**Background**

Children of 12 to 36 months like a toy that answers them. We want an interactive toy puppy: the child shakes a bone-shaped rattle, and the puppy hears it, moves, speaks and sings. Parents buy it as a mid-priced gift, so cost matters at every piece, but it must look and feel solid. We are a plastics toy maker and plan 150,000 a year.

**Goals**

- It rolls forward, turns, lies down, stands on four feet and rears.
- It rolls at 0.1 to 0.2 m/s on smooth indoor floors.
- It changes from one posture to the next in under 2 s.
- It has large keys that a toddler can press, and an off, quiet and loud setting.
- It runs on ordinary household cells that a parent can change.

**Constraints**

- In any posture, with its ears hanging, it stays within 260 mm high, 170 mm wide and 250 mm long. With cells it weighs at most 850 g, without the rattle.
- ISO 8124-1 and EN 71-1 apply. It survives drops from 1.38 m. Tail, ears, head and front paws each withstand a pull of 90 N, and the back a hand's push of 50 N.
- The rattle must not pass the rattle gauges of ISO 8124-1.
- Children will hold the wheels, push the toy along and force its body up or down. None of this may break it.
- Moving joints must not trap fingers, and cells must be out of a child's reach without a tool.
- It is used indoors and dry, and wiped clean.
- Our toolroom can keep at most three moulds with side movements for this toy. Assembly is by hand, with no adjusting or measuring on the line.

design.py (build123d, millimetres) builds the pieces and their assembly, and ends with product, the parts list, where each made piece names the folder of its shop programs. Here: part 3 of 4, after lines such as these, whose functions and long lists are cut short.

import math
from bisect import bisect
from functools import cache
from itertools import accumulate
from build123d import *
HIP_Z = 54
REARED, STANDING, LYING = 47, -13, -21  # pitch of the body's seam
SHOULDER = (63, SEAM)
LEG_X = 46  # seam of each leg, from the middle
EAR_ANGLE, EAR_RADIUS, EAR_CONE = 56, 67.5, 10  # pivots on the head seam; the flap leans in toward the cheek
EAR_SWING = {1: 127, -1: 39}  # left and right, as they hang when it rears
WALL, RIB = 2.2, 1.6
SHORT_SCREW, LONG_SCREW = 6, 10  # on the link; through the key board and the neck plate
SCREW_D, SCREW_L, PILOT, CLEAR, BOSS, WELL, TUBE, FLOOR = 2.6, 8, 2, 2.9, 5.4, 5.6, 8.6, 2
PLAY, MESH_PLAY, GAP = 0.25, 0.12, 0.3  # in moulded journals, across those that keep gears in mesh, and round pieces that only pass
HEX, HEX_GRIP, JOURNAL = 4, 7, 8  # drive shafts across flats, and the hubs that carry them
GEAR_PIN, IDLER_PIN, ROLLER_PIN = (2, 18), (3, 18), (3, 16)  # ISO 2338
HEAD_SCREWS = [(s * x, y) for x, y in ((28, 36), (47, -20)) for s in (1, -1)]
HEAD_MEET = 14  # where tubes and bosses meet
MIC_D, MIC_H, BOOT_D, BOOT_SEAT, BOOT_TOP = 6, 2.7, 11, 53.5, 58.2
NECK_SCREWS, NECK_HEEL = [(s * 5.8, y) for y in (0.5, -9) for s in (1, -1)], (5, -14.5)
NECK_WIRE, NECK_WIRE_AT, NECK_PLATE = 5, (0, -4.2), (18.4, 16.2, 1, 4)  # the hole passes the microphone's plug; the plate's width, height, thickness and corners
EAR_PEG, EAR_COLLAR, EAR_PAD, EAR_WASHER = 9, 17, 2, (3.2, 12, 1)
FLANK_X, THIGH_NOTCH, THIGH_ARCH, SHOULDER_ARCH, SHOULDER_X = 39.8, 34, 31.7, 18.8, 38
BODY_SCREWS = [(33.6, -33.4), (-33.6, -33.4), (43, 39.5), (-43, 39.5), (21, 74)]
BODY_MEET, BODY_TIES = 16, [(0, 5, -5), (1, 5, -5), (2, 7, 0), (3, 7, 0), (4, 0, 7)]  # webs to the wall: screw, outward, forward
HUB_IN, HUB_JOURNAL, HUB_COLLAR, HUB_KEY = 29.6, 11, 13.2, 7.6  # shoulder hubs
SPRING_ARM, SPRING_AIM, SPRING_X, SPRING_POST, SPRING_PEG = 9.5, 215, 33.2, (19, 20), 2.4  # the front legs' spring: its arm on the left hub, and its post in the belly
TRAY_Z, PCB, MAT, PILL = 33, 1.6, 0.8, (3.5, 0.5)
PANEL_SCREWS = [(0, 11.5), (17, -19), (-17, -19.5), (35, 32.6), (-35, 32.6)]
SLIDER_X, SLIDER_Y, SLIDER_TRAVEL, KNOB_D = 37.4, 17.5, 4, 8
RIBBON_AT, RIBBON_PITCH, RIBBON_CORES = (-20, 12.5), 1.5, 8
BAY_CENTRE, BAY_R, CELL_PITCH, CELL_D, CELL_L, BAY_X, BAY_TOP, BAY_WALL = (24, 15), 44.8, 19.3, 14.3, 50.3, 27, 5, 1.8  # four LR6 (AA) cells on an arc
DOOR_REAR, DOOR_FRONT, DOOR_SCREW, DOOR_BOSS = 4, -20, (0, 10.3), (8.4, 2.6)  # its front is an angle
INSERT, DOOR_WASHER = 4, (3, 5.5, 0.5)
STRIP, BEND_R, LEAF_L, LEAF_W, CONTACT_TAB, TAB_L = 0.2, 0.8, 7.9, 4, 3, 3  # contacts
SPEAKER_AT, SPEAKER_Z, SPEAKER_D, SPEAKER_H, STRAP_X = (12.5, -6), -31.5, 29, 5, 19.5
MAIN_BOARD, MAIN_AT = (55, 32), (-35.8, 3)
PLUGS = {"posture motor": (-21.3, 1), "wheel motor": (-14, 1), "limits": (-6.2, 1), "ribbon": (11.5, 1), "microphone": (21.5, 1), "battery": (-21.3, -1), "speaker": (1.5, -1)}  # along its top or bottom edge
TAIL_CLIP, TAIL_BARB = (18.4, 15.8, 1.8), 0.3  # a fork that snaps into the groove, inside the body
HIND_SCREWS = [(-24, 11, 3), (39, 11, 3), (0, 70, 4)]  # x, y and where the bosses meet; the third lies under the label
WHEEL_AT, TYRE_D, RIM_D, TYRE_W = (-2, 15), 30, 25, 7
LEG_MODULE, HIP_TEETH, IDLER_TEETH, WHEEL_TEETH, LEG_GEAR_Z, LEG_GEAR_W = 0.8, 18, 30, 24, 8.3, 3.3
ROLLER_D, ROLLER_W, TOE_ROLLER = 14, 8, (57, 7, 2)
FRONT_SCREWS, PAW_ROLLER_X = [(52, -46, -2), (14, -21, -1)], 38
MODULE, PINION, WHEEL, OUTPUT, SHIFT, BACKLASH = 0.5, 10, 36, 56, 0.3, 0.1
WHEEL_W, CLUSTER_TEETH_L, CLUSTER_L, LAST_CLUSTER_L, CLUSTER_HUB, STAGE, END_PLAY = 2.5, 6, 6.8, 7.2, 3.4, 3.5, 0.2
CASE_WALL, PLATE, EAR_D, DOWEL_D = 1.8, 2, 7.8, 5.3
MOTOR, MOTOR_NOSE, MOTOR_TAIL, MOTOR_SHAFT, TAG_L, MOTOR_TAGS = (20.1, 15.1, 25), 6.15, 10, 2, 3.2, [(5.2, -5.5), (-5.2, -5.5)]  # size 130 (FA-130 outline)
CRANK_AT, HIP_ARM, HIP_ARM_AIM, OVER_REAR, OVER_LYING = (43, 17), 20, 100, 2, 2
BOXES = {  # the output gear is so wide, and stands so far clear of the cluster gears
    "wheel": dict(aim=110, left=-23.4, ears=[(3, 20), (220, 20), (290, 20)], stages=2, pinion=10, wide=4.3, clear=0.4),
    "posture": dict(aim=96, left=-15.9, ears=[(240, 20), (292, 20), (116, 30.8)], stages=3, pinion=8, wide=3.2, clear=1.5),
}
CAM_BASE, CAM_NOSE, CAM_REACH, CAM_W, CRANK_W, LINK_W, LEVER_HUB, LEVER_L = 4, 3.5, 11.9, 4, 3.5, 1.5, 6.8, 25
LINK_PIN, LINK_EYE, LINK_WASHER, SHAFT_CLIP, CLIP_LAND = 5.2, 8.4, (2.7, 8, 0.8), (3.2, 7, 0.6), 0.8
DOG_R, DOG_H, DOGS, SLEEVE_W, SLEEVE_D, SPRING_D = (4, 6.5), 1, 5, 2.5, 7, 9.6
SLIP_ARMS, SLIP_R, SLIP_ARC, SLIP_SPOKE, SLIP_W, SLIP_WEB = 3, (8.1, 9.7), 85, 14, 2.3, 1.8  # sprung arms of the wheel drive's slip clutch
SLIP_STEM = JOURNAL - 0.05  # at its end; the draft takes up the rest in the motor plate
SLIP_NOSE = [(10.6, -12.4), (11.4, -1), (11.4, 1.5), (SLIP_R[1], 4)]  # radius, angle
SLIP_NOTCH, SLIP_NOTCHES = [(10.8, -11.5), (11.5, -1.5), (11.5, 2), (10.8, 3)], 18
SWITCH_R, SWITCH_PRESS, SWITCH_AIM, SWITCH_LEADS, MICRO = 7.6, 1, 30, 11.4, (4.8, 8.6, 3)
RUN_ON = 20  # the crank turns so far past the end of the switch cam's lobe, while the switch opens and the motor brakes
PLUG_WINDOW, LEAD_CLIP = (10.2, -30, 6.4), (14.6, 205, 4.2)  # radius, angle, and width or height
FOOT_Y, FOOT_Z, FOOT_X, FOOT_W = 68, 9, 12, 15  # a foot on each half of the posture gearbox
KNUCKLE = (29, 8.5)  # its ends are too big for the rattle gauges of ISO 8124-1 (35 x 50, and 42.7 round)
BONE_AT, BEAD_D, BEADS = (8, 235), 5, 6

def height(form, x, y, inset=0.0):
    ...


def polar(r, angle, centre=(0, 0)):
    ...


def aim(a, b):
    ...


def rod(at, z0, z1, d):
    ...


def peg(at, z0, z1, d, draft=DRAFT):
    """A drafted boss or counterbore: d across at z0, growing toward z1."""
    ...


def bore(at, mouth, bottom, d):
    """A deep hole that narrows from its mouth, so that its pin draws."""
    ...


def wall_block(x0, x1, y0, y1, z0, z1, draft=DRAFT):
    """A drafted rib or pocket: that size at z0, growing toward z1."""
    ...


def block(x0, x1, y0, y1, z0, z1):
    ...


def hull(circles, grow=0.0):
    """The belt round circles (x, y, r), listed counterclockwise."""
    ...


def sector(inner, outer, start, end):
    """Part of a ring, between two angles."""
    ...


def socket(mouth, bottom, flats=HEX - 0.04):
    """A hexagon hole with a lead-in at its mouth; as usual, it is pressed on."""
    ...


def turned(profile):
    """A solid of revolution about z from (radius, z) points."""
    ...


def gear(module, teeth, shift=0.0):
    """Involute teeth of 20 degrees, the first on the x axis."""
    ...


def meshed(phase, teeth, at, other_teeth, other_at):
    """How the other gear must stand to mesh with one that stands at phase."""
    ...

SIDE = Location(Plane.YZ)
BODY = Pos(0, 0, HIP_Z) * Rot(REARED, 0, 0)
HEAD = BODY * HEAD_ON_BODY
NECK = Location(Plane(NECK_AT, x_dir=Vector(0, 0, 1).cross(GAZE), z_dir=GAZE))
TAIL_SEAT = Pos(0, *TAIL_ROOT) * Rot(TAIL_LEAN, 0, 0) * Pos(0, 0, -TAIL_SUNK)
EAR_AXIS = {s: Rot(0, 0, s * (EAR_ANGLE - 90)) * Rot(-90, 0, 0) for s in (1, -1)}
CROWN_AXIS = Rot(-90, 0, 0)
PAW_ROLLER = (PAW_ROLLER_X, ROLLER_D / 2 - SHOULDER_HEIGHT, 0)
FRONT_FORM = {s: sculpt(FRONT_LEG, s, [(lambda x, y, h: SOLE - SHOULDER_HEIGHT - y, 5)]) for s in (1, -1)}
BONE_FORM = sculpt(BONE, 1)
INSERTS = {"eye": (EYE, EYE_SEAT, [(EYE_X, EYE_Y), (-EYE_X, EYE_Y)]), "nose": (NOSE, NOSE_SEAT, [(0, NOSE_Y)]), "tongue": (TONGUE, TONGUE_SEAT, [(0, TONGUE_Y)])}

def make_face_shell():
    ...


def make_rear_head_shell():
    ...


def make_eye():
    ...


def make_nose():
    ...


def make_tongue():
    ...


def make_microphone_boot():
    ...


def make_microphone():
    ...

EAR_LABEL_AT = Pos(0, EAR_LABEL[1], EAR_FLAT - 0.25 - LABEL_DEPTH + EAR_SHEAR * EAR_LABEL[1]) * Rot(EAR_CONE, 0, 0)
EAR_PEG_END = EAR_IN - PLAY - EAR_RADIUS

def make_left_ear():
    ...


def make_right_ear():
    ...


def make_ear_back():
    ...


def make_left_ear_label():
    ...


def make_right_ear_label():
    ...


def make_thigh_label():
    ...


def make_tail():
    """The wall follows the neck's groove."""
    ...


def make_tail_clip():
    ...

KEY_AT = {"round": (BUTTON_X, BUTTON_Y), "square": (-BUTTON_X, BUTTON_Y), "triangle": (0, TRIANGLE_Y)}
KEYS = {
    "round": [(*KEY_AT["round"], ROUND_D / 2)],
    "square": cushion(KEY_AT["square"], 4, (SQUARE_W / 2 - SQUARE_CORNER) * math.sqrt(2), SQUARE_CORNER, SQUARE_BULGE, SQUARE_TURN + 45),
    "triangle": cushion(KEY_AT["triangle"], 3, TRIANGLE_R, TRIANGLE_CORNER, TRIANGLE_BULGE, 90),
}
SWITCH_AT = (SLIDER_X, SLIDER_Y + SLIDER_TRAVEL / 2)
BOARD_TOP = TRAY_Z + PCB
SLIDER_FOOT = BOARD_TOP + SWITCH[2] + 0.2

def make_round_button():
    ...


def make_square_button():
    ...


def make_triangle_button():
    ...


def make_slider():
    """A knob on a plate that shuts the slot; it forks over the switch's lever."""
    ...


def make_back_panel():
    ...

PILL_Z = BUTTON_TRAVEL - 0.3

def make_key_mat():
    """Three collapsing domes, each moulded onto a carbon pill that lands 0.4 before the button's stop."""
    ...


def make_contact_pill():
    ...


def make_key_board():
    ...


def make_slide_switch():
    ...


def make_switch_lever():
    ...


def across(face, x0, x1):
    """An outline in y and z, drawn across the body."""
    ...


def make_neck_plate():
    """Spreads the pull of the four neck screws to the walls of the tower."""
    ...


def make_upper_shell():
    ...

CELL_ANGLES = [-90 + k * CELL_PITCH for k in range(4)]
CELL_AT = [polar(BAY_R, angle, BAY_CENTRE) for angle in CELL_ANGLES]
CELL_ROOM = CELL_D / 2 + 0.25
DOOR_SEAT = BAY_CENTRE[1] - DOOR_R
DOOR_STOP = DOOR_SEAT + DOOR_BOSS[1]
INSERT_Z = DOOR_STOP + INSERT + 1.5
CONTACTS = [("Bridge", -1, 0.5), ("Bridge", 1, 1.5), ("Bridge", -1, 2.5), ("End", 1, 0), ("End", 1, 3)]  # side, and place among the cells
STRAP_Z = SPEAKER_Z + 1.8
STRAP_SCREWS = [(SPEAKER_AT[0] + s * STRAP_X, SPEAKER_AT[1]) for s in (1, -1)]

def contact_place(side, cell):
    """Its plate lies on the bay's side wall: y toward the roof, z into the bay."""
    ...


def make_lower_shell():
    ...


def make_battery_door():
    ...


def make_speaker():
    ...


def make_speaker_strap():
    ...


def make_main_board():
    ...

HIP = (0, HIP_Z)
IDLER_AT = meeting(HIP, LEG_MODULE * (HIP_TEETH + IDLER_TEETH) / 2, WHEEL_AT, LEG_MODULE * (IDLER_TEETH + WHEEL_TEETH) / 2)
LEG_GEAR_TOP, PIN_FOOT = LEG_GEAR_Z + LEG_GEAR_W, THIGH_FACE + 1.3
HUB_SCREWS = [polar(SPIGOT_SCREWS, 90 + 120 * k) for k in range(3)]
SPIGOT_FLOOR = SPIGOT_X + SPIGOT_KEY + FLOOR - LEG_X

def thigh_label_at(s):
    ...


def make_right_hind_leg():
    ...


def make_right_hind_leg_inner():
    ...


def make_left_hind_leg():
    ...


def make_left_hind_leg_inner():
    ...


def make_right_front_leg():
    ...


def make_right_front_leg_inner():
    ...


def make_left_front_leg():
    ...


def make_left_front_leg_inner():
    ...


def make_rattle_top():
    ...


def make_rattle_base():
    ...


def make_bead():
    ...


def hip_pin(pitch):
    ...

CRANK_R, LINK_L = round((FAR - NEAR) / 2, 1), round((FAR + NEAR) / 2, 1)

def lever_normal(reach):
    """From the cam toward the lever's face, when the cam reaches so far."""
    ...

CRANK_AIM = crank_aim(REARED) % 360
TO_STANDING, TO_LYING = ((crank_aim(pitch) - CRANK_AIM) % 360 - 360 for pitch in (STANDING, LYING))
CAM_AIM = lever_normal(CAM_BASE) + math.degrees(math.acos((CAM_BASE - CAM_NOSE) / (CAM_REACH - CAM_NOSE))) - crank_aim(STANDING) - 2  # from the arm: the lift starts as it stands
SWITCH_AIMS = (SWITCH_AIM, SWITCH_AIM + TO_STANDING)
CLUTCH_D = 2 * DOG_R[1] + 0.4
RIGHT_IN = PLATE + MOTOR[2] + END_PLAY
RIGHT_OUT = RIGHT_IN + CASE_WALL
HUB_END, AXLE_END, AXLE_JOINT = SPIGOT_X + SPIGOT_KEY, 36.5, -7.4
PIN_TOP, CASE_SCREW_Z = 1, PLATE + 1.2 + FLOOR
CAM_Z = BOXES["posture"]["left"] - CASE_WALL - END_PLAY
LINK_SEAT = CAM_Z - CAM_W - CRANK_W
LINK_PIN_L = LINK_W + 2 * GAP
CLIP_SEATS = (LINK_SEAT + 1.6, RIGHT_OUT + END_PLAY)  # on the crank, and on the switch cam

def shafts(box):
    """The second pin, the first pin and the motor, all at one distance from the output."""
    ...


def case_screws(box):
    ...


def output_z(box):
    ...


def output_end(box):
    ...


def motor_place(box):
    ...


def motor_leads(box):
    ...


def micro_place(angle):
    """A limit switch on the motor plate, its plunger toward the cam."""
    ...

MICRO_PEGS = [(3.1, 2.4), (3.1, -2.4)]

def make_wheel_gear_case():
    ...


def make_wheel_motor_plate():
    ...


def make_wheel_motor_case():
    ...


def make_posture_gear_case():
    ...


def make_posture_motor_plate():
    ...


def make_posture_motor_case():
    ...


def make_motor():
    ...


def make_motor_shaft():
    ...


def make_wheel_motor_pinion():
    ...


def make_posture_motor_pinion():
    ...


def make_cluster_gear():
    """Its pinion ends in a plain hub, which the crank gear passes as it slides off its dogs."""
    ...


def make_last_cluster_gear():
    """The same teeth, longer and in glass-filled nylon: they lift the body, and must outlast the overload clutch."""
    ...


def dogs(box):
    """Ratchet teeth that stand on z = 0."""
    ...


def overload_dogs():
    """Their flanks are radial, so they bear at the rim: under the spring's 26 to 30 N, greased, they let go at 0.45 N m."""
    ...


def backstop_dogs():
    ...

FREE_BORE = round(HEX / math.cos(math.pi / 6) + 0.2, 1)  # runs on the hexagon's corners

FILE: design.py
def make_axle_gear():
    """Runs on the slip hub, and drives it by the notches inside its rim."""
    wide = BOXES["wheel"]["wide"]
    with BuildPart() as part:
        with BuildSketch():
            add(gear(MODULE, OUTPUT, -SHIFT))
        extrude(amount=-wide)
        with BuildSketch(Plane.XY.offset(-SLIP_WEB)):
            Polygon(*(polar(r, angle + 360 * k / SLIP_NOTCHES) for k in range(SLIP_NOTCHES) for r, angle in SLIP_NOTCH), align=None)
        extrude(amount=-wide, mode=Mode.SUBTRACT)
        add(peg((0, 0), -output_z("wheel") - END_PLAY, 0, JOURNAL + 3))
        add(peg((0, 0), PLATE - output_z("wheel"), -wide, SLIP_STEM + MESH_PLAY), mode=Mode.SUBTRACT)
    return part.part


def make_slip_hub():
    """Fast on the right axle; the left axle turns in its other end and is driven by its ratchet.
    Its arms give way at 0.1 N m either way, before the motor stalls, when a child holds the wheels or pushes the puppy along."""
    flange, joint = BOXES["wheel"]["wide"] - SLIP_WEB, AXLE_JOINT - output_end("wheel")
    with BuildPart() as part:
        with BuildSketch() as arms:
            with PolarLocations(0, SLIP_ARMS):
                add([sector(*SLIP_R, SLIP_NOSE[0][1], SLIP_ARC), sector(DOG_R[0], SLIP_R[1], SLIP_ARC, SLIP_ARC + SLIP_SPOKE)])
                Polygon(polar(SLIP_R[1] - 0.5, SLIP_NOSE[0][1]), *(polar(*at) for at in SLIP_NOSE), polar(SLIP_R[1] - 0.5, SLIP_NOSE[-1][1]), align=None)
            fillet([arms.vertices().sort_by_distance((*polar(SLIP_R[0], SLIP_ARC + 360 * k / SLIP_ARMS), 0))[0] for k in range(SLIP_ARMS)], 0.6)
        extrude(amount=SLIP_W)
        add([rod((0, 0), 0, flange, CLUTCH_D), peg((0, 0), PLATE - output_end("wheel"), 0, SLIP_STEM)])
        chamfer(part.edges().sort_by(Axis.Z)[-1], 0.3)
        add([Rot(180, 0, 0) * tooth for tooth in dogs("wheel")])
        add([socket(joint + HEX_GRIP, joint), peg((0, 0), joint + HEX_GRIP, 20, FREE_BORE + 0.2), rod((0, 0), -9, joint, FREE_BORE)], mode=Mode.SUBTRACT)
    return part.part


def make_crank_gear():
    """Runs on the overload hub, and slides off its dogs against the spring when a child forces the body."""
    wide = BOXES["posture"]["wide"]
    with BuildPart() as part:
        with BuildSketch():
            add(gear(MODULE, OUTPUT, -SHIFT))
            Circle((SLEEVE_D + MESH_PLAY) / 2, mode=Mode.SUBTRACT)
        extrude(amount=-wide)
        add([Pos(0, 0, -wide) * Rot(180, 0, 0) * tooth for tooth in overload_dogs()])
    return part.part


def make_ratchet_sleeve():
    with BuildPart() as part:
        Cylinder(CLUTCH_D / 2, SLEEVE_W, align=(Align.CENTER, Align.CENTER, Align.MAX))
        add([peg((0, 0), -SLEEVE_W - 3, -SLEEVE_W, SLEEVE_D), *dogs("wheel")])
        add(socket(-SLEEVE_W - 3, 9, HEX + 0.2), mode=Mode.SUBTRACT)
    return part.part


HUB_GATE = (4.6, 0, 0.6 - SLEEVE_W)


def make_overload_hub():
    """Fast on the crank shaft: its flange is the left journal and carries the dogs, its stem carries the crank gear."""
    top = DOG_H + BOXES["posture"]["wide"] + 1.8
    with BuildPart() as part:
        Cylinder(CLUTCH_D / 2, SLEEVE_W, align=(Align.CENTER, Align.CENTER, Align.MAX))
        Cylinder(SLEEVE_D / 2, top, align=(Align.CENTER, Align.CENTER, Align.MIN))
        chamfer(part.edges().sort_by(Axis.Z)[-1], 0.3)
        add(overload_dogs())
        add([socket(-SLEEVE_W, HEX_GRIP - SLEEVE_W), peg((0, 0), HEX_GRIP - SLEEVE_W, 9, FREE_BORE)], mode=Mode.SUBTRACT)
        add(peg(HUB_GATE[:2], HUB_GATE[2], -SLEEVE_W - 1, 2.8, 5), mode=Mode.SUBTRACT)  # sinks the gate's stub clear of the lever
    return part.part


BUSH_Z, BUSH_FLANGE = BOXES["wheel"]["left"] + DOG_H, 1.2
SLEEVE_Z = {box: output_end(box) - DOG_H for box in BOXES}
SWITCH_CAM_Z = PLATE + GAP
SPRINGS = {  # wire, active coils, free and fitted length
    "wheel": (0.5, 4, 12, round(SLEEVE_Z["wheel"] - SLEEVE_W - BUSH_Z - BUSH_FLANGE, 2)),
    "posture": (1, 4, 20, round(SWITCH_CAM_Z - output_z("posture"), 2)),
}


def clutch_spring(box):
    wire, _, _, fitted = SPRINGS[box]
    with BuildPart() as part:
        with BuildSketch():
            Circle(SPRING_D / 2)
            Circle(SPRING_D / 2 - wire, mode=Mode.SUBTRACT)
        extrude(amount=fitted)
    return part.part


def make_ratchet_spring():
    return clutch_spring("wheel")


def make_overload_spring():
    return clutch_spring("posture")


def make_backstop():
    """Slides on the left axle. Its teeth click over those of the case going forward, and hold the left wheel going back."""
    with BuildPart() as part:
        Cylinder(CLUTCH_D / 2, BUSH_FLANGE, align=(Align.CENTER, Align.CENTER, Align.MIN))
        Cylinder(JOURNAL / 2 - 0.06, 4.8, align=(Align.CENTER, Align.CENTER, Align.MAX))
        chamfer(part.edges().sort_by(Axis.Z)[0], 0.4)
        add([Rot(0, 0, 180) * Rot(180, 0, 0) * tooth for tooth in backstop_dogs()])
        add(socket(BUSH_FLANGE, -9, HEX + 0.2), mode=Mode.SUBTRACT)
    return part.part


def make_switch_cam():
    """Its lobe closes one switch when reared, and the other when standing; it also seats the overload spring.
    As the second opens, the crank runs out to lying: on the leg cam's flank, where a pushed paw can still turn it back."""
    start, end = SWITCH_AIM - CRANK_AIM - 6, SWITCH_AIM - CRANK_AIM + TO_STANDING - TO_LYING - RUN_ON
    top, high = RIGHT_IN - END_PLAY - SWITCH_CAM_Z, SWITCH_R + SWITCH_PRESS
    with BuildPart() as part:
        with BuildSketch():
            with BuildLine():
                ThreePointArc(*(polar(high, angle) for angle in (start, (start + end) / 2, end)))
                ThreePointArc(*(polar(SWITCH_R - 0.1, angle) for angle in (end + 12, end + 150, start - 12)))
                Line(polar(high, end), polar(SWITCH_R - 0.1, end + 12))
                Line(polar(high, start), polar(SWITCH_R - 0.1, start - 12))
            make_face()
        extrude(amount=MICRO[2])
        add([peg((0, 0), top, MICRO[2], JOURNAL + 1.4), rod((0, 0), top, CLIP_SEATS[1] - SWITCH_CAM_Z, JOURNAL)])
        add([socket(0, HEX_GRIP), peg((0, 0), HEX_GRIP, 40, FREE_BORE)], mode=Mode.SUBTRACT)
    return part.part


def make_limit_switch():
    with BuildPart() as part:
        Box(*MICRO, align=(Align.MIN, Align.CENTER, Align.MIN))
        add([block(-1, 2.4, -0.85, 0.85, 0.65, 2.35), *(rod(at, -1, 9, 1.57) for at in MICRO_PEGS)], mode=Mode.SUBTRACT)
    return part.part


def make_limit_plunger():
    with BuildPart() as part:
        with BuildSketch(Plane.XY.offset(0.7)):
            with Locations((0.8, 0)):
                Circle(0.8)
                Rectangle(1.8, 1.6, align=(Align.MIN, Align.CENTER))
        extrude(amount=1.6)
    return part.part


def make_crank():
    """Crank arm with its pin, and the pear cam for the front legs."""
    face, seat = -CAM_W - CRANK_W, CLIP_SEATS[0] - CAM_Z
    with BuildPart() as part:
        with BuildSketch(Plane.XY.offset(-CAM_W)):
            add(hull([(0, 0, 5.3), (CRANK_R, 0, 4)]))
        extrude(amount=-CRANK_W)
        with BuildSketch():
            add(hull([(0, 0, CAM_BASE), (*polar(CAM_REACH - CAM_NOSE, CAM_AIM), CAM_NOSE)]))
        extrude(amount=-CAM_W)
        add(rod((CRANK_R, 0), face - LINK_PIN_L, face, LINK_PIN))
        add([socket(seat, 1), rod((0, 0), face, seat, SHAFT_CLIP[1] + 0.4), bore((CRANK_R, 0), face - LINK_PIN_L, -CAM_W, PILOT + 0.05)], mode=Mode.SUBTRACT)
    return part.part


def make_link():
    with BuildPart() as part:
        with BuildSketch():
            with Locations((LINK_L / 2, 0)):
                SlotCenterToCenter(LINK_L, LINK_EYE)
            with Locations((0, 0), (LINK_L, 0)):
                Circle(LINK_PIN / 2 + 0.1, mode=Mode.SUBTRACT)
        extrude(amount=LINK_W)
    return part.part


def make_shoulder_lever():
    """Its straight face, on the -x side, lies against the cam; its hub fills the room up to the left shoulder hub."""
    end = END_PLAY - HUB_IN - CAM_Z + GAP
    with BuildPart() as part:
        with BuildSketch():
            add(hull([(0, 0, LEVER_HUB), (2 - LEVER_HUB, -LEVER_L + 2, 2)]))
        extrude(amount=1 - CAM_W)
        add(peg((0, 0), end, 0, 7.2))
        add([Rot(0, 0, -STANDING - lever_normal(CAM_BASE)) * socket(0, -HEX_GRIP), peg((0, 0), -HEX_GRIP, -20, FREE_BORE)], mode=Mode.SUBTRACT)
    return part.part


HUB_FACE = LEG_X - max(height(FRONT_FORM[-1], *polar(HUB_COLLAR / 2, angle)) for angle in range(0, 360, 30))
HUB_TIP, HUB_SOCKET, HUB_FLANGE = LEG_X - 0.5 - FLOOR, 36, (SPRING_X - 1, SHOULDER_X - 2.5)
LEG_SPRING = (4.6, 0.7, 33, 30)  # outside, wire, coils, free length inside its hooks
SPRING_EYE, EYE_BOSS, EYE_HOLE, POST_D = polar(SPRING_ARM, SPRING_AIM, SHOULDER), 2.4, 1.4, SPRING_PEG + 0.2
LEG_SPRING_L = round(math.dist(SPRING_POST, SPRING_EYE) + POST_D / 2 - EYE_HOLE / 2, 1)  # from behind the post to the near side of the eye


def make_right_shoulder_hub():
    with BuildPart() as part:
        add([rod((0, 0), HUB_IN, HUB_FLANGE[0], JOURNAL), rod((0, 0), *HUB_FLANGE, HUB_COLLAR), rod((0, 0), HUB_FLANGE[1], HUB_FACE - 0.05, HUB_JOURNAL)])
        add(wall_block(*[s * HUB_KEY / 2 for s in (1, -1)] * 2, HUB_TIP, HUB_FACE - 0.05, 0.5))
        add([socket(HUB_IN, HUB_SOCKET), bore((0, 0), HUB_TIP, HUB_IN, PILOT + 0.05)], mode=Mode.SUBTRACT)
    return part.part


def make_left_shoulder_hub():
    """The same hub with an arm for the spring."""
    eye = polar(SPRING_ARM, -SPRING_AIM - STANDING)
    with BuildPart() as part:
        add(make_right_shoulder_hub())
        with BuildSketch(Plane.XY.offset(HUB_FLANGE[0])):
            add(hull([(0, 0, 4.5), (*eye, EYE_BOSS)]))
            Circle(JOURNAL / 2, mode=Mode.SUBTRACT)
            with Locations(eye):
                Circle(EYE_HOLE / 2, mode=Mode.SUBTRACT)
        extrude(amount=1.7)
    return part.part


def make_leg_spring():
    """Pulls 9 to 15.5 N, and holds the front legs back with 0.06 N m, rising to 0.15: they take over half of the chest's weight, and give way to a child."""
    outside, wire = LEG_SPRING[:2]
    with BuildPart() as part:
        with BuildSketch():
            Circle(outside / 2)
            Circle(outside / 2 - wire, mode=Mode.SUBTRACT)
        extrude(amount=LEG_SPRING_L)
    return part.part


SHAFT_ENDS = {"right axle": (AXLE_JOINT, AXLE_END), "left axle": (-AXLE_END, AXLE_JOINT - 0.1), "crank shaft": (CLIP_SEATS[0] - SHAFT_CLIP[2] - 0.05 - CLIP_LAND, CLIP_SEATS[1] + SHAFT_CLIP[2] + 0.05 + CLIP_LAND), "shoulder shaft": (-HUB_SOCKET, HUB_SOCKET)}


def hex_shaft(name):
    with BuildPart() as part:
        with BuildSketch():
            RegularPolygon(HEX / 2, 6, major_radius=False)
        extrude(amount=SHAFT_ENDS[name][1] - SHAFT_ENDS[name][0])
    return part.part


def make_right_axle():
    return hex_shaft("right axle")


def make_left_axle():
    return hex_shaft("left axle")


def make_crank_shaft():
    """A clip at each end takes the overload spring's thrust."""
    length, width = SHAFT_ENDS["crank shaft"][1] - SHAFT_ENDS["crank shaft"][0], SHAFT_CLIP[2] + 0.05
    with BuildPart() as part:
        add(hex_shaft("crank shaft"))
        add([rod((0, 0), z, z + width, 2 * HEX) - rod((0, 0), 0, length, SHAFT_CLIP[0]) for z in (CLIP_LAND, length - CLIP_LAND - width)], mode=Mode.SUBTRACT)
    return part.part


def make_shoulder_shaft():
    return hex_shaft("shoulder shaft")


# ---- Wheel train in each hind leg
def make_hip_pinion():
    end = RIGHT_OUT + 1 - LEG_X
    with BuildPart() as part:
        with BuildSketch(Plane.XY.offset(LEG_GEAR_Z)):
            add(gear(LEG_MODULE, HIP_TEETH))
        extrude(amount=LEG_GEAR_W)
        add([peg((0, 0), SPIGOT_FLOOR + GAP, LEG_GEAR_Z, JOURNAL + 1.8), peg((0, 0), end, 0, JOURNAL - 0.1)])
        chamfer(part.edges().sort_by(Axis.Z)[0], 0.4)
        add([socket(end, AXLE_END + 0.2 - LEG_X, HEX + 0.08), bore((0, 0), LEG_GEAR_TOP, AXLE_END + 2 - LEG_X, 4.1)], mode=Mode.SUBTRACT)
    return part.part


def make_idler_gear():
    with BuildPart() as part:
        with BuildSketch(Plane.XY.offset(LEG_GEAR_Z)):
            add(gear(LEG_MODULE, IDLER_TEETH))
            Circle(IDLER_PIN[0] / 2 + 0.08, mode=Mode.SUBTRACT)
        extrude(amount=LEG_GEAR_W)
        with BuildSketch(Plane.XY.offset(LEG_GEAR_TOP)):
            Circle(8.8)
            Circle(3.8, mode=Mode.SUBTRACT)
        extrude(amount=-1.6, mode=Mode.SUBTRACT)
    return part.part


TYRE_Z = 0.5


def make_wheel():
    """A cored rim with ribs that key the tyre, and its gear."""
    top = TYRE_Z + TYRE_W
    with BuildPart() as part:
        with BuildSketch(Plane.XY.offset(TYRE_Z)):
            Circle(RIM_D / 2)
            with PolarLocations(RIM_D / 2, 6):
                Circle(0.8)
        extrude(amount=TYRE_W)
        with BuildSketch(Plane.XY.offset(top)):
            add(gear(LEG_MODULE, WHEEL_TEETH))
        extrude(amount=LEG_GEAR_TOP - top)
        add(turned([(3.4, 0), (RIM_D / 2 - 1.7, 0), (RIM_D / 2 - 1.8, top - 1.8), (3.5, top - 1.8)]), mode=Mode.SUBTRACT)
        add(turned([(3.5, top + 0.2), (6.6, top + 0.2), (6.7, 13), (3.4, 13)]), mode=Mode.SUBTRACT)
        add(rod((0, 0), 0, 20, IDLER_PIN[0] + 0.16), mode=Mode.SUBTRACT)
    return part.part


def make_tyre():
    with BuildPart() as part:
        with BuildSketch(Plane.XY.offset(TYRE_Z)):
            Circle(TYRE_D / 2)
        extrude(amount=TYRE_W)
        chamfer(part.edges().filter_by(GeomType.CIRCLE), 0.6)
        with BuildSketch():
            Circle(RIM_D / 2 - 0.4)  # stretched on by 3%
            with PolarLocations(RIM_D / 2, 6):
                Circle(0.8)
        extrude(amount=20, mode=Mode.SUBTRACT)
    return part.part

def make_roller():
    r, w = ROLLER_D / 2, ROLLER_W / 2
    with BuildPart() as part:
        with BuildSketch(Plane.XZ):
            with BuildLine():
                Polyline((r - 0.4, w), (r - 1.8, w), (r - 1.9, 1), (3.2, 1), (3.1, w), (ROLLER_PIN[0] / 2 + 0.08, w), (ROLLER_PIN[0] / 2 + 0.08, 0))
                mirror(about=Plane.XZ)
                ThreePointArc((r - 0.4, w), (r, 0), (r - 0.4, -w))
            make_face()
        revolve(axis=Axis.Z)
    return part.part


# ---- Battery contacts: a plate with lanced leaves, and a tab that is bent over the bay's roof
LEAF_ROOT, LEAF_ANGLE, LEAF_FREE, PLATE_EDGE, WIRE_HOLE = -5.8, 15.5, 5.7, -6.9, 1.5  # they press on cells of 49.5 to 50.5, and the stops leave them 1.3 of travel
TAB_FLAT = TAB_L + math.pi / 2 * (BEND_R + STRIP / 2)
CONTACT_LEAVES = {"Bridge": [s * BAY_R * math.sin(math.radians(CELL_PITCH / 2)) for s in (1, -1)], "End": [0]}


def contact_roof(kind):
    """From the cells' axes to the roof's far side, at the tab."""
    return BAY_R * (math.cos(math.radians(CELL_PITCH / 2)) if kind == "Bridge" else 1) - (BAY_R - CELL_ROOM - BAY_WALL) + 0.05


def folded(x, width, y, way, angle, run):
    """A strip that leaves the plate at y, heading way along y, and bends up by angle."""
    centre = (0, STRIP + BEND_R)
    inner, outer = ([polar(r, -90 + angle * k / 2, centre) for k in range(3)] for r in (BEND_R, BEND_R + STRIP))
    corners = [inner[2], polar(run, angle, inner[2]), polar(run, angle, outer[2]), outer[2]]
    edges = [Edge.make_three_point_arc(*inner), Edge.make_three_point_arc(*outer), Edge.make_line(inner[0], outer[0]), *(Edge.make_line(a, b) for a, b in zip(corners, corners[1:]))]
    return Pos(x, y) * Rot(0, 0, 90 - 90 * way) * across(Face(Wire(edges)), -width / 2, width / 2)


def contact_plate(kind):
    """The plate's outline, without the tab's bend."""
    x, neck, y = max(CONTACT_LEAVES[kind]) + 3.8, CONTACT_TAB / 2, contact_roof(kind) - BEND_R + 0.15
    return [(x, PLATE_EDGE + 1), (x, 4), (neck, 4), (neck, y), (-neck, y), (-neck, 4), (-x, 4), (-x, PLATE_EDGE + 1), (1 - x, PLATE_EDGE), (x - 1, PLATE_EDGE)]


def leaf_window(x):
    return [(x + s * (LEAF_W / 2 + 0.8), y) for s, y in ((1, LEAF_ROOT), (1, LEAF_ROOT + LEAF_L + 0.9), (-1, LEAF_ROOT + LEAF_L + 0.9), (-1, LEAF_ROOT))]


def contact(kind, bent=True):
    with BuildPart() as part:
        with BuildSketch():
            Polygon(*contact_plate(kind), align=None)
            for x in CONTACT_LEAVES[kind]:
                Polygon(*leaf_window(x), align=None, mode=Mode.SUBTRACT)
            with Locations((0, contact_roof(kind) - 3.6)):
                Circle(WIRE_HOLE / 2, mode=Mode.SUBTRACT)
        extrude(amount=STRIP)
        add([folded(x, LEAF_W, LEAF_ROOT, 1, LEAF_ANGLE, LEAF_L) for x in CONTACT_LEAVES[kind]])
        y = contact_plate(kind)[3][1]
        add(folded(0, CONTACT_TAB, y, 1, 90, TAB_L) if bent else block(-CONTACT_TAB / 2, CONTACT_TAB / 2, y, y + TAB_FLAT, 0, STRIP))
    return part.part


def make_bridge_contact():
    return contact("Bridge")


def make_end_contact():
    return contact("End")


# ---- Standard parts
def make_screw(length=SCREW_L):
    """TAPPING 2.6"""
    with BuildPart() as part:
        add(turned([(0, -length), (0.25, -length), (SCREW_D / 2, 2.1 - length), (SCREW_D / 2, 0), (2.45, 0), (2.45, 1.2), (1.65, 2.15), (0, 2.15)]))
        add([Rot(0, 0, a) * block(-1.3, 1.3, -0.25, 0.25, 1, 3) for a in (0, 90)], mode=Mode.SUBTRACT)
    return part.part


def make_door_screw():
    """ISO 7045 M3x8"""
    with BuildPart() as part:
        add(turned([(0, -8), (1.15, -8), (1.5, -7.6), (1.5, 0), (2.8, 0), (2.8, 1.1), (1.6, 2.4), (0, 2.4)]))
        add([Rot(0, 0, a) * block(-1.4, 1.4, -0.3, 0.3, 1, 3) for a in (0, 90)], mode=Mode.SUBTRACT)
    return part.part


def make_door_insert():
    """Knurled brass insert M3x4"""
    with BuildPart() as part:
        Cylinder(INSERT / 2, INSERT, align=(Align.CENTER, Align.CENTER, Align.MAX))
        Hole(1.5)
    return part.part


def make_washer(hole, d, thick):
    with BuildPart() as part:
        Cylinder(d / 2, thick, align=(Align.CENTER, Align.CENTER, Align.MIN))
        Hole(hole / 2)
    return part.part


def make_clip(groove, d, thick):
    """DIN 6799"""
    mouth = round(0.43 * groove, 1)
    with BuildPart() as part:
        with BuildSketch():
            Circle(d / 2)
            Circle(groove / 2, mode=Mode.SUBTRACT)
            Polygon((-mouth, 0), (mouth, 0), (mouth, mouth), (d / 3, 0.6 * d), (-d / 3, 0.6 * d), (-mouth, mouth), align=None, mode=Mode.SUBTRACT)
        extrude(amount=thick)
    return part.part


def dowel(d, length):
    with BuildPart() as part:
        Cylinder(d / 2, length, align=(Align.CENTER, Align.CENTER, Align.MIN))
        chamfer(part.edges().filter_by(GeomType.CIRCLE), d / 10)
    return part.part


def make_cell():
    """LR6"""
    with BuildPart() as part:
        add(turned([(0, 0), (CELL_D / 2 - 0.4, 0), (CELL_D / 2, 0.5), (CELL_D / 2, CELL_L - 1.7), (CELL_D / 2 - 0.4, CELL_L - 1.2), (2.55, CELL_L - 1.2), (2.55, CELL_L), (0, CELL_L)]))
    return part.part


# ---- Where things stand
WHEEL_BOX, POSTURE_BOX = Pos(0, 0, HIP_Z) * SIDE, BODY * SIDE * Pos(*CRANK_AT)
BOX_AT = {"wheel": WHEEL_BOX, "posture": POSTURE_BOX}
CRANK = POSTURE_BOX * Rot(0, 0, CRANK_AIM)
CRANK_PIN = CRANK * Pos(CRANK_R, 0, LINK_SEAT)
HIP_PIN = WHEEL_BOX * Pos(*polar(HIP_ARM, HIP_ARM_AIM), LINK_SEAT)
LINK = BODY * SIDE * Pos(*hip_pin(REARED), LINK_SEAT - GAP - LINK_W) * Rot(0, 0, aim(hip_pin(REARED), polar(CRANK_R, CRANK_AIM, CRANK_AT)))
SHOULDERS = BODY * Pos(0, *SHOULDER) * Rot(-STANDING, 0, 0) * SIDE
HIND = {s: Pos(s * LEG_X, 0, 0) * SIDE for s in (1, -1)}
FRONT = {s: SHOULDERS * Pos(0, 0, s * LEG_X) for s in (1, -1)}
EARS = {s: HEAD * EAR_AXIS[s] * Pos(0, 0, EAR_RADIUS) * Rot(0, 0, s * (90 + EAR_SWING[s])) for s in (1, -1)}
LEG_SPRING_AT = BODY * SIDE * Pos(*SPRING_POST, -SPRING_X) * Rot(0, 0, aim(SPRING_POST, SPRING_EYE)) * Pos(-POST_D / 2, 0, 0) * Rot(0, 90, 0)
BOOT = HEAD * CROWN_AXIS * Pos(0, 0, BOOT_SEAT)
MAIN = BODY * Pos(0, *MAIN_AT) * Rot(0, 0, 180) * Rot(90, 0, 0)
RATTLE = Pos(*BONE_AT, max(height(BONE_FORM, KNUCKLE[0] - x, KNUCKLE[1] - y) for x in range(8) for y in range(9)))
FLIP, SIDES = Rot(180, 0, 0), (1, -1)
IDLER_PHASE = meshed(0, HIP_TEETH, HIP, IDLER_TEETH, IDLER_AT)
WHEEL_PHASE = meshed(IDLER_PHASE, IDLER_TEETH, IDLER_AT, WHEEL_TEETH, WHEEL_AT)


def handed(s, x, y, z=0.0, turn=0.0):
    """A place in a right leg, or its match in a left one."""
    return Pos(x, y, s * z) * Rot(0, 0, turn) * Rot(90 - 90 * s, 0, 0)


def train(box, phase):
    """The places of a gearbox's cluster gears from the motor on, and last that of the motor's pinion."""
    a, b, motor = shafts(box)
    teeth, at, places = OUTPUT, (0, 0), []
    for stage in range(BOXES[box]["stages"] - 1, -2, -1):
        pin = motor if stage < 0 else (b, a)[stage % 2]
        phase, teeth, at = meshed(phase, teeth, at, PINION if stage >= 0 else BOXES[box]["pinion"], pin), WHEEL, pin
        places.append(BOX_AT[box] * Pos(*pin, -END_PLAY - STAGE * max(stage, 0)) * Rot(0, 0, phase))
    return [*places[-2::-1], places[-1]]


TRAINS = {"wheel": train("wheel", 0), "posture": train("posture", CRANK_AIM + 180 / DOGS)}


def point(place, *at):
    return [round(v, 3) for v in (place * Pos(*at or (0, 0, 0))).position]


def way(place, *direction):
    return [round(v, 5) for v in ((place * Pos(*direction or (0, 0, 1))).position - place.position).normalized()]


# ---- Wiring, in the body's frame
def in_body(place, *at):
    return tuple((BODY.inverse() * place * Pos(*at)).position)


def cable(d, colour, points, carried=0):
    """A lead through the points; the last few of them may be carried by the hind legs."""
    spots = [(BODY * Pos(*p)).position for p in points]
    runs = [b - a for a, b in zip(spots, spots[1:])]
    ways = [(a / a.length**1.5 + b / b.length**1.5).normalized() for a, b in zip(runs, runs[1:])]
    ways = [runs[0].normalized(), *ways, (runs[-1].normalized() * 1.7 - ways[-1] * 0.7).normalized()]
    bodies = ["torso"] * (len(spots) - carried) + ["hind legs"] * carried
    return {"d": d, "finish": f"{colour} plastic", "through": [[body, [round(v, 2) for v in spot], [round(v, 3) for v in heading]] for body, spot, heading in zip(bodies, spots, ways)]}


def from_plug(name, shift=0.0):
    x, edge = PLUGS[name]
    return [in_body(MAIN, x + shift, edge * (MAIN_BOARD[1] / 2 + y), PCB + z) for y, z in ((-6, 0.7), (0.5, 1.6))]


def loom(d, colours, plug, pitch, run, ends, carried=0):
    """Leads side by side, from their plug along the run, and then each to its own terminal."""
    line, side, rows = [Vector(at) for at in (from_plug(plug)[1], *run)], Vector(-1, 0, 0), []
    for before, spot, after in zip(line, line[1:], [*line[2:], line[-1] * 2 - line[-2]]):
        heading = ((spot - before).normalized() + (after - spot).normalized()).normalized()
        side = (side - heading * side.dot(heading)).normalized()
        rows.append((spot, side * (d + 0.1)))
    ranks = [k - (len(ends) - 1) / 2 for k in range(len(ends))]
    return [cable(d, colour, [*from_plug(plug, k * pitch), *(tuple(spot + side * k) for spot, side in rows), *end], carried) for colour, k, end in zip(colours, ranks, ends)]


def bend(centre, start, end, steps=2):
    """Points round a quarter turn, between two radii from its centre."""
    return [tuple(Vector(centre) + Vector(start) * math.cos(t) + Vector(end) * math.sin(t)) for t in (math.pi / 2 * k / steps for k in range(steps + 1))]


def hanging(bottom, half):
    """The foot of a service loop: half reaches from its middle to the leg that comes down."""
    down = (0, 0, -Vector(half).length)
    return [*bend(bottom, half, down), *bend(bottom, down, -Vector(half))[1:]]


def onto_tag(box, at, toward, rise):
    """Along the outside of a gearbox to a motor's tag."""
    return [in_body(BOX_AT[box], *polar(r, toward, at), PLATE + MOTOR[2] + TAG_L + z) for r, z in ((6, rise), (0.6, -0.1))]


def on_bay(x, cell, rise):
    return x, *polar(BAY_R - CELL_ROOM - BAY_WALL - rise, CELL_ANGLES[0] + cell * CELL_PITCH, BAY_CENTRE)


def wiring():
    power, signal = 1.1, 0.7
    window, (clip_r, clip_aim, _) = polar(*PLUG_WINDOW[:2]), LEAD_CLIP

    def to_switch(k):
        """Through the window, and down inside the case."""
        lane, terminal = polar(1.2 - 0.8 * k, 50, window), polar(SWITCH_LEADS + 1.2 * (k % 2) - 0.6, SWITCH_AIMS[k // 2])
        way_in = [*((polar(r, 140, lane), RIGHT_OUT + z) for r, z in ((4, 4.6), (1.1, 3.4), (0, 0.6))), (lane, RIGHT_IN - 3), (terminal, PLATE + MICRO[2] + 4), (terminal, PLATE + MICRO[2])]
        return [in_body(POSTURE_BOX, *at, z) for at, z in way_in]

    def to_wheel_motor(k):
        """Round the hip in a loop that rolls as it turns, and through the clip to the tags."""
        z, tag = RIGHT_OUT + 1.2 + 1.2 * k, motor_leads("wheel")[k]
        loop = [(z, *polar(r, angle)) for r, angle in ((26, 190), (25.6, 215), (25.2, 240), (23.8, 251), (20.2, 256), (16.8, 250), (15.6, 236))]
        held = [in_body(WHEEL_BOX * Rot(0, 0, clip_aim), clip_r - inward, along, z) for inward, along in ((2.2, 8), (0.08, 2), (0.08, -1.5))]
        return [*loop, *held, *onto_tag("wheel", tag, (250, 230)[k], 1.3 * k)[1 - k:]]

    neck = lambda s: [in_body(BODY * NECK, 0.45 * s, NECK_WIRE_AT[1] + y, z) for y, z in ((0, -5), (0, 3), (3.5, 12))] + [in_body(HEAD, s, 10, -6), in_body(BOOT, s, 0, -10), in_body(BOOT, s, 0, 0)]
    speaker = [[(SPEAKER_AT[0] + 2 * s, SPEAKER_AT[1] + y, SPEAKER_Z + z) for y, z in ((-14.5, 6), (-10.5, 2.4))] for s in (1, -1)]
    keys = [[(RIBBON_AT[0] + RIBBON_PITCH * (k - (RIBBON_CORES - 1) / 2), RIBBON_AT[1] - y, TRAY_Z - z) for y, z in ((7.5, 3.4), (3.8, 3.4), (1.1, 2.4), (0, 0))] for k in range(RIBBON_CORES)]
    # Ribbon and microphone lead hang in service loops beside the left flank: the back lies next to the belly while they are plugged in.
    ribbon = [
        (-11.5, -31.6, 21.8),
        *bend((-18.5, -29.3, 23), (7, 0, 0), (0, 7, 0), 3),
        *bend((-23.3, -22.3, 19.3), (0, 0, 3.7), (-3.7, 0, 0)),
        *((-27, -22.3, z) for z in (13, -6)),
        *hanging((-30.2, -22.3, -12), (3.2, 0, 0)),
        *((-33.4, -22.3, z) for z in (-6, 17)),
        *bend((-29.9, -22.3, 23.5), (-3.5, 0, 0), (0, 0, 3.5)),
        *bend((-27, -15.3, 27), (0, -7, 0), (7, 0, 0), 3),
        (-20, -9, 28.6),
        (-20, -2, 29.6),
    ]
    microphone = [
        (-23, -31.8, 22.3), (-26.5, -30.3, 23.3), (-31, -29, 22), (-34.8, -28, 18), (-35.8, -27, 10), (-35.8, -26.5, -4),
        *hanging((-35.8, -22.5, -10), (0, -4, 0)),
        *((-35.8, y, z) for y, z in ((-18.5, -4), (-18, 16), (-14, 24), (-6, 27), (6, 27), (19, 27))),
        (-35, 31, 26.8), (-32, 42, 31), (-30.4, 51.5, 36), (-25, 57.5, 39.5), (-14, 58.5, 43.3), (0, 61, 45.5),
    ]
    return [
        *loom(power, ("black", "red"), "battery", 2.5, [(22, -27.5, -20.5), (22.5, -12, -21.5), (22.5, 10, -19)], [[(23, 20, -16.8), on_bay(22.3, 0.5, 3), on_bay(22, 1.5, 2.2), on_bay(22.3, 2.4, 2.2), on_bay(25, 3, 0.9)], [(22.3, 18, -19), on_bay(25, 0, 0.9)]]),
        *loom(power, ("blue", "white"), "wheel motor", 2, [(16, -30.5, 23.5), (22, -28, 24), (28, -26, 19.5), (30.8, -25, 10)], [to_wheel_motor(1), to_wheel_motor(0)], 4),
        *loom(power, ("green", "yellow"), "posture motor", 2, [(23, -31, 24), (27, -27.5, 27), (31, -20, 28), (32.3, -3, 28.2), (32.3, 12, 27)], [onto_tag("posture", at, 185, rise) for at, rise in zip(motor_leads("posture")[::-1], (1.8, 1))]),
        *loom(signal, ("black", "orange", "black", "purple"), "limits", 1, [(6.6, -31.2, 21.4), (8.6, -27.2, 22), (14, -23.5, 22.5), (23, -21, 23.3), (30, -15, 24), (32.5, -4, 25.2), (32.5, 8, 24.6), (33.5, 20, 22), (34.2, 32, 20)], [to_switch(k) for k in range(4)]),
        *loom(signal, ("black", "red"), "microphone", 1, microphone, [neck(-1), neck(1)]),
        *loom(signal, ("white", "white"), "speaker", 1.25, [(0.5, -30.5, -19.5), (8, -25, -23)], speaker),
        *loom(0.8, ["grey"] * RIBBON_CORES, "ribbon", 1, ribbon, keys),
    ]


if __name__ == "__main__":
    screw, motor, motor_shaft, cluster, clip = make_screw(), make_motor(), make_motor_shaft(), make_cluster_gear(), make_clip(*SHAFT_CLIP)
    ear_back, washer, thigh_label, eye = make_ear_back(), make_washer(*EAR_WASHER), make_thigh_label(), make_eye()
    hip_pinion, idler, wheel, tyre, roller = make_hip_pinion(), make_idler_gear(), make_wheel(), make_tyre(), make_roller()
    gear_pin, idler_pin, roller_pin, cell, bead = dowel(*GEAR_PIN), dowel(*IDLER_PIN), dowel(*ROLLER_PIN), make_cell(), make_bead()
    limit_switch, plunger, bridge, end_contact = make_limit_switch(), make_limit_plunger(), make_bridge_contact(), make_end_contact()
    rollers = [legs[s] * handed(s, *at) for legs, at in ((HIND, TOE_ROLLER), (FRONT, PAW_ROLLER)) for s in SIDES]
    inserts = [HEAD * Pos(*at, seat) for _, seat, places in INSERTS.values() for at in places]
    beads = [(x := 6 * k - 3 * (BEADS - 1), 0, 0.4 - height(BONE_FORM, x, 0, WALL + BEAD_D / 2)) for k in range(BEADS)]

    assembly = Compound(children=[
        HIND[1] * make_right_hind_leg(),  # Right hind leg-1
        HIND[1] * make_right_hind_leg_inner(),  # Right hind leg inner-1
        HIND[-1] * make_left_hind_leg(),  # Left hind leg-1
        HIND[-1] * make_left_hind_leg_inner(),  # Left hind leg inner-1
        *[HIND[s] * thigh_label_at(s) * thigh_label for s in SIDES],  # Thigh label
        *[HIND[s] * handed(s, x, y, meet + FLOOR) * screw for s in SIDES for x, y, meet in HIND_SCREWS],  # Hind leg screw
        *[HIND[s] * Pos(*HIP) * handed(s, *at, SPIGOT_FLOOR) * screw for s in SIDES for at in HUB_SCREWS],  # Hip screw
        *[HIND[s] * handed(s, *HIP) * hip_pinion for s in SIDES],  # Hip pinion
        *[HIND[s] * handed(s, *IDLER_AT, 0, IDLER_PHASE) * idler for s in SIDES],  # Idler gear
        *[HIND[s] * handed(s, *WHEEL_AT, 0, WHEEL_PHASE) * wheel for s in SIDES],  # Wheel
        *[HIND[s] * handed(s, *WHEEL_AT, 0, WHEEL_PHASE) * tyre for s in SIDES],  # Tyre
        *[HIND[s] * handed(s, *at, PIN_FOOT) * idler_pin for s in SIDES for at in (IDLER_AT, WHEEL_AT)],  # Leg pin
        *[place * roller for place in rollers],  # Roller
        *[place * Pos(0, 0, -ROLLER_PIN[1] / 2) * roller_pin for place in rollers],  # Roller pin
        WHEEL_BOX * make_wheel_gear_case(),  # Wheel gear case-1
        WHEEL_BOX * make_wheel_motor_plate(),  # Wheel motor plate-1
        WHEEL_BOX * make_wheel_motor_case(),  # Wheel motor case-1
        WHEEL_BOX * Pos(0, 0, output_z("wheel")) * make_axle_gear(),  # Axle gear-1
        WHEEL_BOX * Pos(0, 0, output_end("wheel")) * make_slip_hub(),  # Slip hub-1
        WHEEL_BOX * Pos(0, 0, SHAFT_ENDS["right axle"][0]) * make_right_axle(),  # Right axle-1
        WHEEL_BOX * Pos(0, 0, SHAFT_ENDS["left axle"][0]) * make_left_axle(),  # Left axle-1
        WHEEL_BOX * Pos(0, 0, SLEEVE_Z["wheel"]) * Rot(0, 0, 180) * make_ratchet_sleeve(),  # Ratchet sleeve-1
        WHEEL_BOX * Pos(0, 0, BUSH_Z + BUSH_FLANGE) * make_ratchet_spring(),  # Ratchet spring-1
        WHEEL_BOX * Pos(0, 0, BUSH_Z) * make_backstop(),  # Backstop-1
        POSTURE_BOX * make_posture_gear_case(),  # Posture gear case-1
        POSTURE_BOX * make_posture_motor_plate(),  # Posture motor plate-1
        POSTURE_BOX * make_posture_motor_case(),  # Posture motor case-1
        CRANK * Pos(0, 0, output_z("posture")) * Rot(0, 0, 180 / DOGS) * make_crank_gear(),  # Crank gear-1
        CRANK * Pos(0, 0, SLEEVE_Z["posture"]) * make_overload_hub(),  # Overload hub-1
        CRANK * Pos(0, 0, output_z("posture")) * make_overload_spring(),  # Overload spring-1
        CRANK * Pos(0, 0, SWITCH_CAM_Z) * make_switch_cam(),  # Switch cam-1
        CRANK * Pos(0, 0, SHAFT_ENDS["crank shaft"][0]) * make_crank_shaft(),  # Crank shaft-1
        CRANK * Pos(0, 0, CAM_Z) * make_crank(),  # Crank-1
        LINK * make_link(),  # Link-1
        *[place * Pos(0, 0, -LINK_PIN_L) * FLIP * make_washer(*LINK_WASHER) for place in (HIP_PIN, CRANK_PIN)],  # Link washer
        *[place * Pos(0, 0, -LINK_PIN_L - LINK_WASHER[2]) * FLIP * make_screw(SHORT_SCREW) for place in (HIP_PIN, CRANK_PIN)],  # Link screw
        *[CRANK * Pos(0, 0, z) * clip for z in (CLIP_SEATS[0] - SHAFT_CLIP[2] - 0.02, CLIP_SEATS[1] + 0.02)],  # Shaft clip
        *[POSTURE_BOX * micro_place(angle) * limit_switch for angle in SWITCH_AIMS],  # Limit switch
        *[POSTURE_BOX * micro_place(angle) * Pos(press - 1.4, 0, 0) * plunger for angle, press in zip(SWITCH_AIMS, (SWITCH_PRESS, 0))],  # Limit plunger
        *[BOX_AT[box] * motor_place(box) * motor for box in BOXES],  # Motor
        *[BOX_AT[box] * motor_place(box) * motor_shaft for box in BOXES],  # Motor shaft
        TRAINS["wheel"][-1] * make_wheel_motor_pinion(),  # Wheel motor pinion-1
        TRAINS["posture"][-1] * make_posture_motor_pinion(),  # Posture motor pinion-1
        *[place * cluster for box in BOXES for place in TRAINS[box][:2]],  # Cluster gear
        TRAINS["posture"][2] * make_last_cluster_gear(),  # Last cluster gear-1
        *[BOX_AT[box] * Pos(*at, PIN_TOP - GEAR_PIN[1]) * gear_pin for box in BOXES for at in shafts(box)[:2]],  # Gear pin
        *[BOX_AT[box] * Pos(*at, CASE_SCREW_Z) * screw for box in BOXES for at in case_screws(box)],  # Case screw
        *[BODY * Pos(s * FOOT_X, FOOT_Y, FOOT_Z + FLOOR) * screw for s in SIDES],  # Foot screw
        SHOULDERS * Pos(0, 0, SHAFT_ENDS["shoulder shaft"][0]) * make_shoulder_shaft(),  # Shoulder shaft-1
        BODY * SIDE * Pos(*SHOULDER, CAM_Z - GAP) * Rot(0, 0, lever_normal(CAM_BASE)) * make_shoulder_lever(),  # Shoulder lever-1
        SHOULDERS * make_right_shoulder_hub(),  # Right shoulder hub-1
        SHOULDERS * FLIP * make_left_shoulder_hub(),  # Left shoulder hub-1
        LEG_SPRING_AT * make_leg_spring(),  # Leg spring-1
        *[SHOULDERS * handed(s, 0, 0, HUB_TIP + FLOOR) * screw for s in SIDES],  # Shoulder screw
        FRONT[1] * make_right_front_leg(),  # Right front leg-1
        FRONT[1] * make_right_front_leg_inner(),  # Right front leg inner-1
        FRONT[-1] * make_left_front_leg(),  # Left front leg-1
        FRONT[-1] * make_left_front_leg_inner(),  # Left front leg inner-1
        *[FRONT[s] * handed(s, x, y, meet - FLOOR) * FLIP * screw for s in SIDES for x, y, meet in FRONT_SCREWS],  # Front leg screw
        BODY * make_lower_shell(),  # Lower shell-1
        BODY * make_upper_shell(),  # Upper shell-1
        *[BODY * Pos(*at, BODY_MEET - FLOOR) * FLIP * screw for at in BODY_SCREWS],  # Body screw
        *[BODY * SIDE * Pos(*at) * Rot(0, 0, CELL_ANGLES[k]) * Rot(0, 180 * (k % 2), 0) * Pos(0, 0, -CELL_L / 2) * cell for k, at in enumerate(CELL_AT)],  # Cell
        *[BODY * contact_place(side, at) * bridge for kind, side, at in CONTACTS if kind == "Bridge"],  # Bridge contact
        *[BODY * contact_place(side, at) * end_contact for kind, side, at in CONTACTS if kind == "End"],  # End contact
        BODY * make_battery_door(),  # Battery door-1
        BODY * Pos(*DOOR_SCREW, DOOR_SEAT) * FLIP * make_door_screw(),  # Door screw-1
        BODY * Pos(*DOOR_SCREW, DOOR_STOP - 0.65) * make_washer(*DOOR_WASHER),  # Door washer-1
        BODY * Pos(*DOOR_SCREW, INSERT_Z) * make_door_insert(),  # Door insert-1
        BODY * Pos(*SPEAKER_AT, SPEAKER_Z) * make_speaker(),  # Speaker-1
        BODY * Pos(*SPEAKER_AT, STRAP_Z) * make_speaker_strap(),  # Speaker strap-1
        *[BODY * Pos(*at, STRAP_Z + FLOOR) * screw for at in STRAP_SCREWS],  # Strap screw
        MAIN * make_main_board(),  # Main board-1
        BODY * Pos(0, 0, TRAY_Z) * make_key_board(),  # Key board-1
        BODY * Pos(0, 0, BOARD_TOP) * make_key_mat(),  # Key mat-1
        *[BODY * Pos(*at, BOARD_TOP + PILL_Z) * make_contact_pill() for at in KEY_AT.values()],  # Contact pill
        BODY * Pos(*SWITCH_AT, BOARD_TOP) * make_slide_switch(),  # Slide switch-1
        BODY * Pos(SLIDER_X, SLIDER_Y, BOARD_TOP + 1.05) * make_switch_lever(),  # Switch lever-1
        BODY * Pos(SLIDER_X, SLIDER_Y, SLIDER_FOOT) * make_slider(),  # Slider-1
        BODY * make_back_panel(),  # Back panel-1
        BODY * make_round_button(),  # Round button-1
        BODY * make_square_button(),  # Square button-1
        BODY * make_triangle_button(),  # Triangle button-1
        *[BODY * Pos(*at, TRAY_Z - FLOOR) * FLIP * make_screw(LONG_SCREW) for at in PANEL_SCREWS],  # Panel screw
        BODY * TAIL_SEAT * make_tail(),  # Tail-1
        BODY * TAIL_SEAT * Pos(0, 0, -FLOOR - 0.02 - TAIL_CLIP[2]) * make_tail_clip(),  # Tail clip-1
        HEAD * make_face_shell(),  # Face shell-1
        HEAD * make_rear_head_shell(),  # Rear head shell-1
        *[HEAD * Pos(*at, HEAD_MEET - FLOOR) * FLIP * screw for at in HEAD_SCREWS],  # Head screw
        BODY * NECK * Pos(0, 0, -FLOOR - NECK_PLATE[2]) * make_neck_plate(),  # Neck plate-1
        *[BODY * NECK * Pos(*at, -FLOOR - NECK_PLATE[2]) * FLIP * make_screw(LONG_SCREW) for at in NECK_SCREWS],  # Neck screw
        *[place * eye for place in inserts[:2]],  # Eye
        inserts[2] * make_nose(),  # Nose-1
        inserts[3] * make_tongue(),  # Tongue-1
        *[place * Pos(0, 0, -FLOOR) * FLIP * screw for place in inserts],  # Face screw
        BOOT * make_microphone_boot(),  # Microphone boot-1
        BOOT * make_microphone(),  # Microphone-1
        EARS[1] * make_left_ear(),  # Left ear-1
        EARS[-1] * make_right_ear(),  # Right ear-1
        *[EARS[s] * ear_back for s in SIDES],  # Ear back
        EARS[1] * EAR_LABEL_AT * make_left_ear_label(),  # Left ear label-1
        EARS[-1] * EAR_LABEL_AT * make_right_ear_label(),  # Right ear label-1
        *[EARS[s] * Pos(0, 0, EAR_PEG_END - EAR_WASHER[2]) * washer for s in SIDES],  # Ear washer
        *[EARS[s] * Pos(0, 0, EAR_PEG_END - EAR_WASHER[2]) * FLIP * screw for s in SIDES],  # Ear screw
        RATTLE * make_rattle_base(),  # Rattle base-1
        RATTLE * make_rattle_top(),  # Rattle top-1
        *[RATTLE * Pos(*at) * bead for at in beads],  # Bead
    ])

    def of(name, *numbers):
        return [f"{name}-{k}" for k in numbers or (1,)]

    def each(*names):
        return [f"{name}-1" for name in names]

    def made(material, finish, *names, **more):
        return {name: {"folder": name.lower().replace(" ", "_"), "material": material, "finish": finish, **more} for name in names}

    def bought(what, *names, **more):
        return {name: {"bought": what, **more} for name in names}

    def hinge(name, on, place, moves=None, **more):
        return {"name": name, "type": "hinge", "on": on, "moves": moves or name, "at": point(place), "axis": [1, 0, 0], **more}

    def slide(name, place, direction, low, high, **more):
        return {"name": name, "type": "slide", "on": "torso", "moves": name, "at": point(place), "axis": way(place, *direction), "range": [low, high], **more}

    def mesh(follows, drive, ratio, *between):
        return {"follows": follows, "drive": drive, "ratio": -ratio, "between": list(between)}

    def put(copies, direction=None, travel=40, **more):
        step = {"put": [copies] if isinstance(copies, str) else copies, **more}
        return {**step, "from": direction, "travel": travel} if direction else step

    def moved(*step):
        return point(Rot(REARED, 0, 0), *step)

    def group(name, *steps):
        return {"group": name, "steps": list(steps)}

    WHITE, PINK, POM = "#f8f7f4 plastic", "#f083b8 plastic", "acetal (POM)"
    HANDS, STAGE_RATIO, LAST_RATIO = {1: "Right", -1: "Left"}, WHEEL / PINION, OUTPUT / PINION
    RIGHT, LEFT, UP, DOWN, AHEAD, BEHIND = [1, 0, 0], [-1, 0, 0], way(BODY), way(BODY, 0, 0, -1), way(HEAD), way(HEAD, 0, 0, -1)
    CLUSTERS = dict(enumerate([*of("Cluster gear", 1, 2, 3, 4), "Last cluster gear-1"], 1))
    BUTTONS = {f"{name} button": f"{name.title()} button-1" for name in KEYS}

    def hind_leg_steps(k, s):
        out, hand, three = [s, 0, 0], HANDS[s], range(3 * k - 2, 3 * k + 1)
        return [
            group(f"{hand} wheel", put(f"Wheel-{k}"), put(f"Tyre-{k}", out, 15)),
            put(f"{hand} hind leg inner-1", out),
            put(of("Hip screw", *three), out),
            put([*of("Leg pin", 2 * k - 1, 2 * k), f"Roller pin-{k}"], out),
            put([f"@{hand} wheel"], out),
            put([f"Roller-{k}", f"Hip pinion-{k}"], out),
            put(f"Idler gear-{k}", out),
            put(f"{hand} hind leg-1", out),
            put(of("Hind leg screw", *three), out),
            put(f"Thigh label-{k}", out, 10),
        ]

    def front_leg(k, s):
        out, inward, hand = [s, 0, 0], [-s, 0, 0], HANDS[s]
        return group(f"{hand} front leg", put(f"{hand} front leg inner-1"), put(f"{hand} shoulder hub-1", inward), put(f"Shoulder screw-{k}", out), put(f"Roller pin-{k + 2}", out), put(f"Roller-{k + 2}", out), put(f"{hand} front leg-1", out), put(of("Front leg screw", 2 * k - 1, 2 * k), inward))

    def ear_steps(k, s):
        out, inward = way(EARS[s]), way(EARS[s], 0, 0, -1)
        return group(f"ear {k}", put(f"Ear back-{k}"), put(f"{HANDS[-s]} ear-1", out), put(f"{HANDS[-s]} ear label-1", out, 10), put(f"Ear washer-{k}", inward, 10), put(f"Ear screw-{k}", inward))

    def motor_steps(k, box):
        return [put(f"{box} motor plate-1"), put([f"Motor-{k}", f"Motor shaft-{k}"], RIGHT), put(f"{box} motor pinion-1", LEFT, 15)]

    product = {
        "name": "Shake & Move Puppy",
        "yearly": 150000,
        "pieces": {
            **made("ABS", WHITE, "Upper shell", "Lower shell", "Battery door", "Face shell", "Rear head shell", "Speaker strap"),
            **made("ABS", PINK, *(f"{hand} {leg} leg{part}" for hand in HANDS.values() for leg in ("hind", "front") for part in ("", " inner")), "Left ear", "Right ear", "Ear back", "Nose", "Tongue", "Rattle top", "Rattle base"),
            **made("PVC", "#f48fbf plastic", "Tail"),
            **made("ABS", "#ee5fa5 plastic", "Back panel"),
            **made("ABS", "#141414 plastic", "Eye"),
            **made("ABS", "#d8e464 plastic", "Square button", "Slider"),
            **made("ABS", "#dc1048 plastic", "Round button"),
            **made("PC", "#c9c03a plastic", "Triangle button"),
            **made("PET", "#efc02c plastic", "Left ear label", "Right ear label"),
            **made("PET", "#b4d4ea plastic", "Thigh label"),
            **made("silicone", "#eceef0 rubber", "Microphone boot", "Key mat"),
            **made("TPE", "#d8d8d8 rubber", "Tyre"),
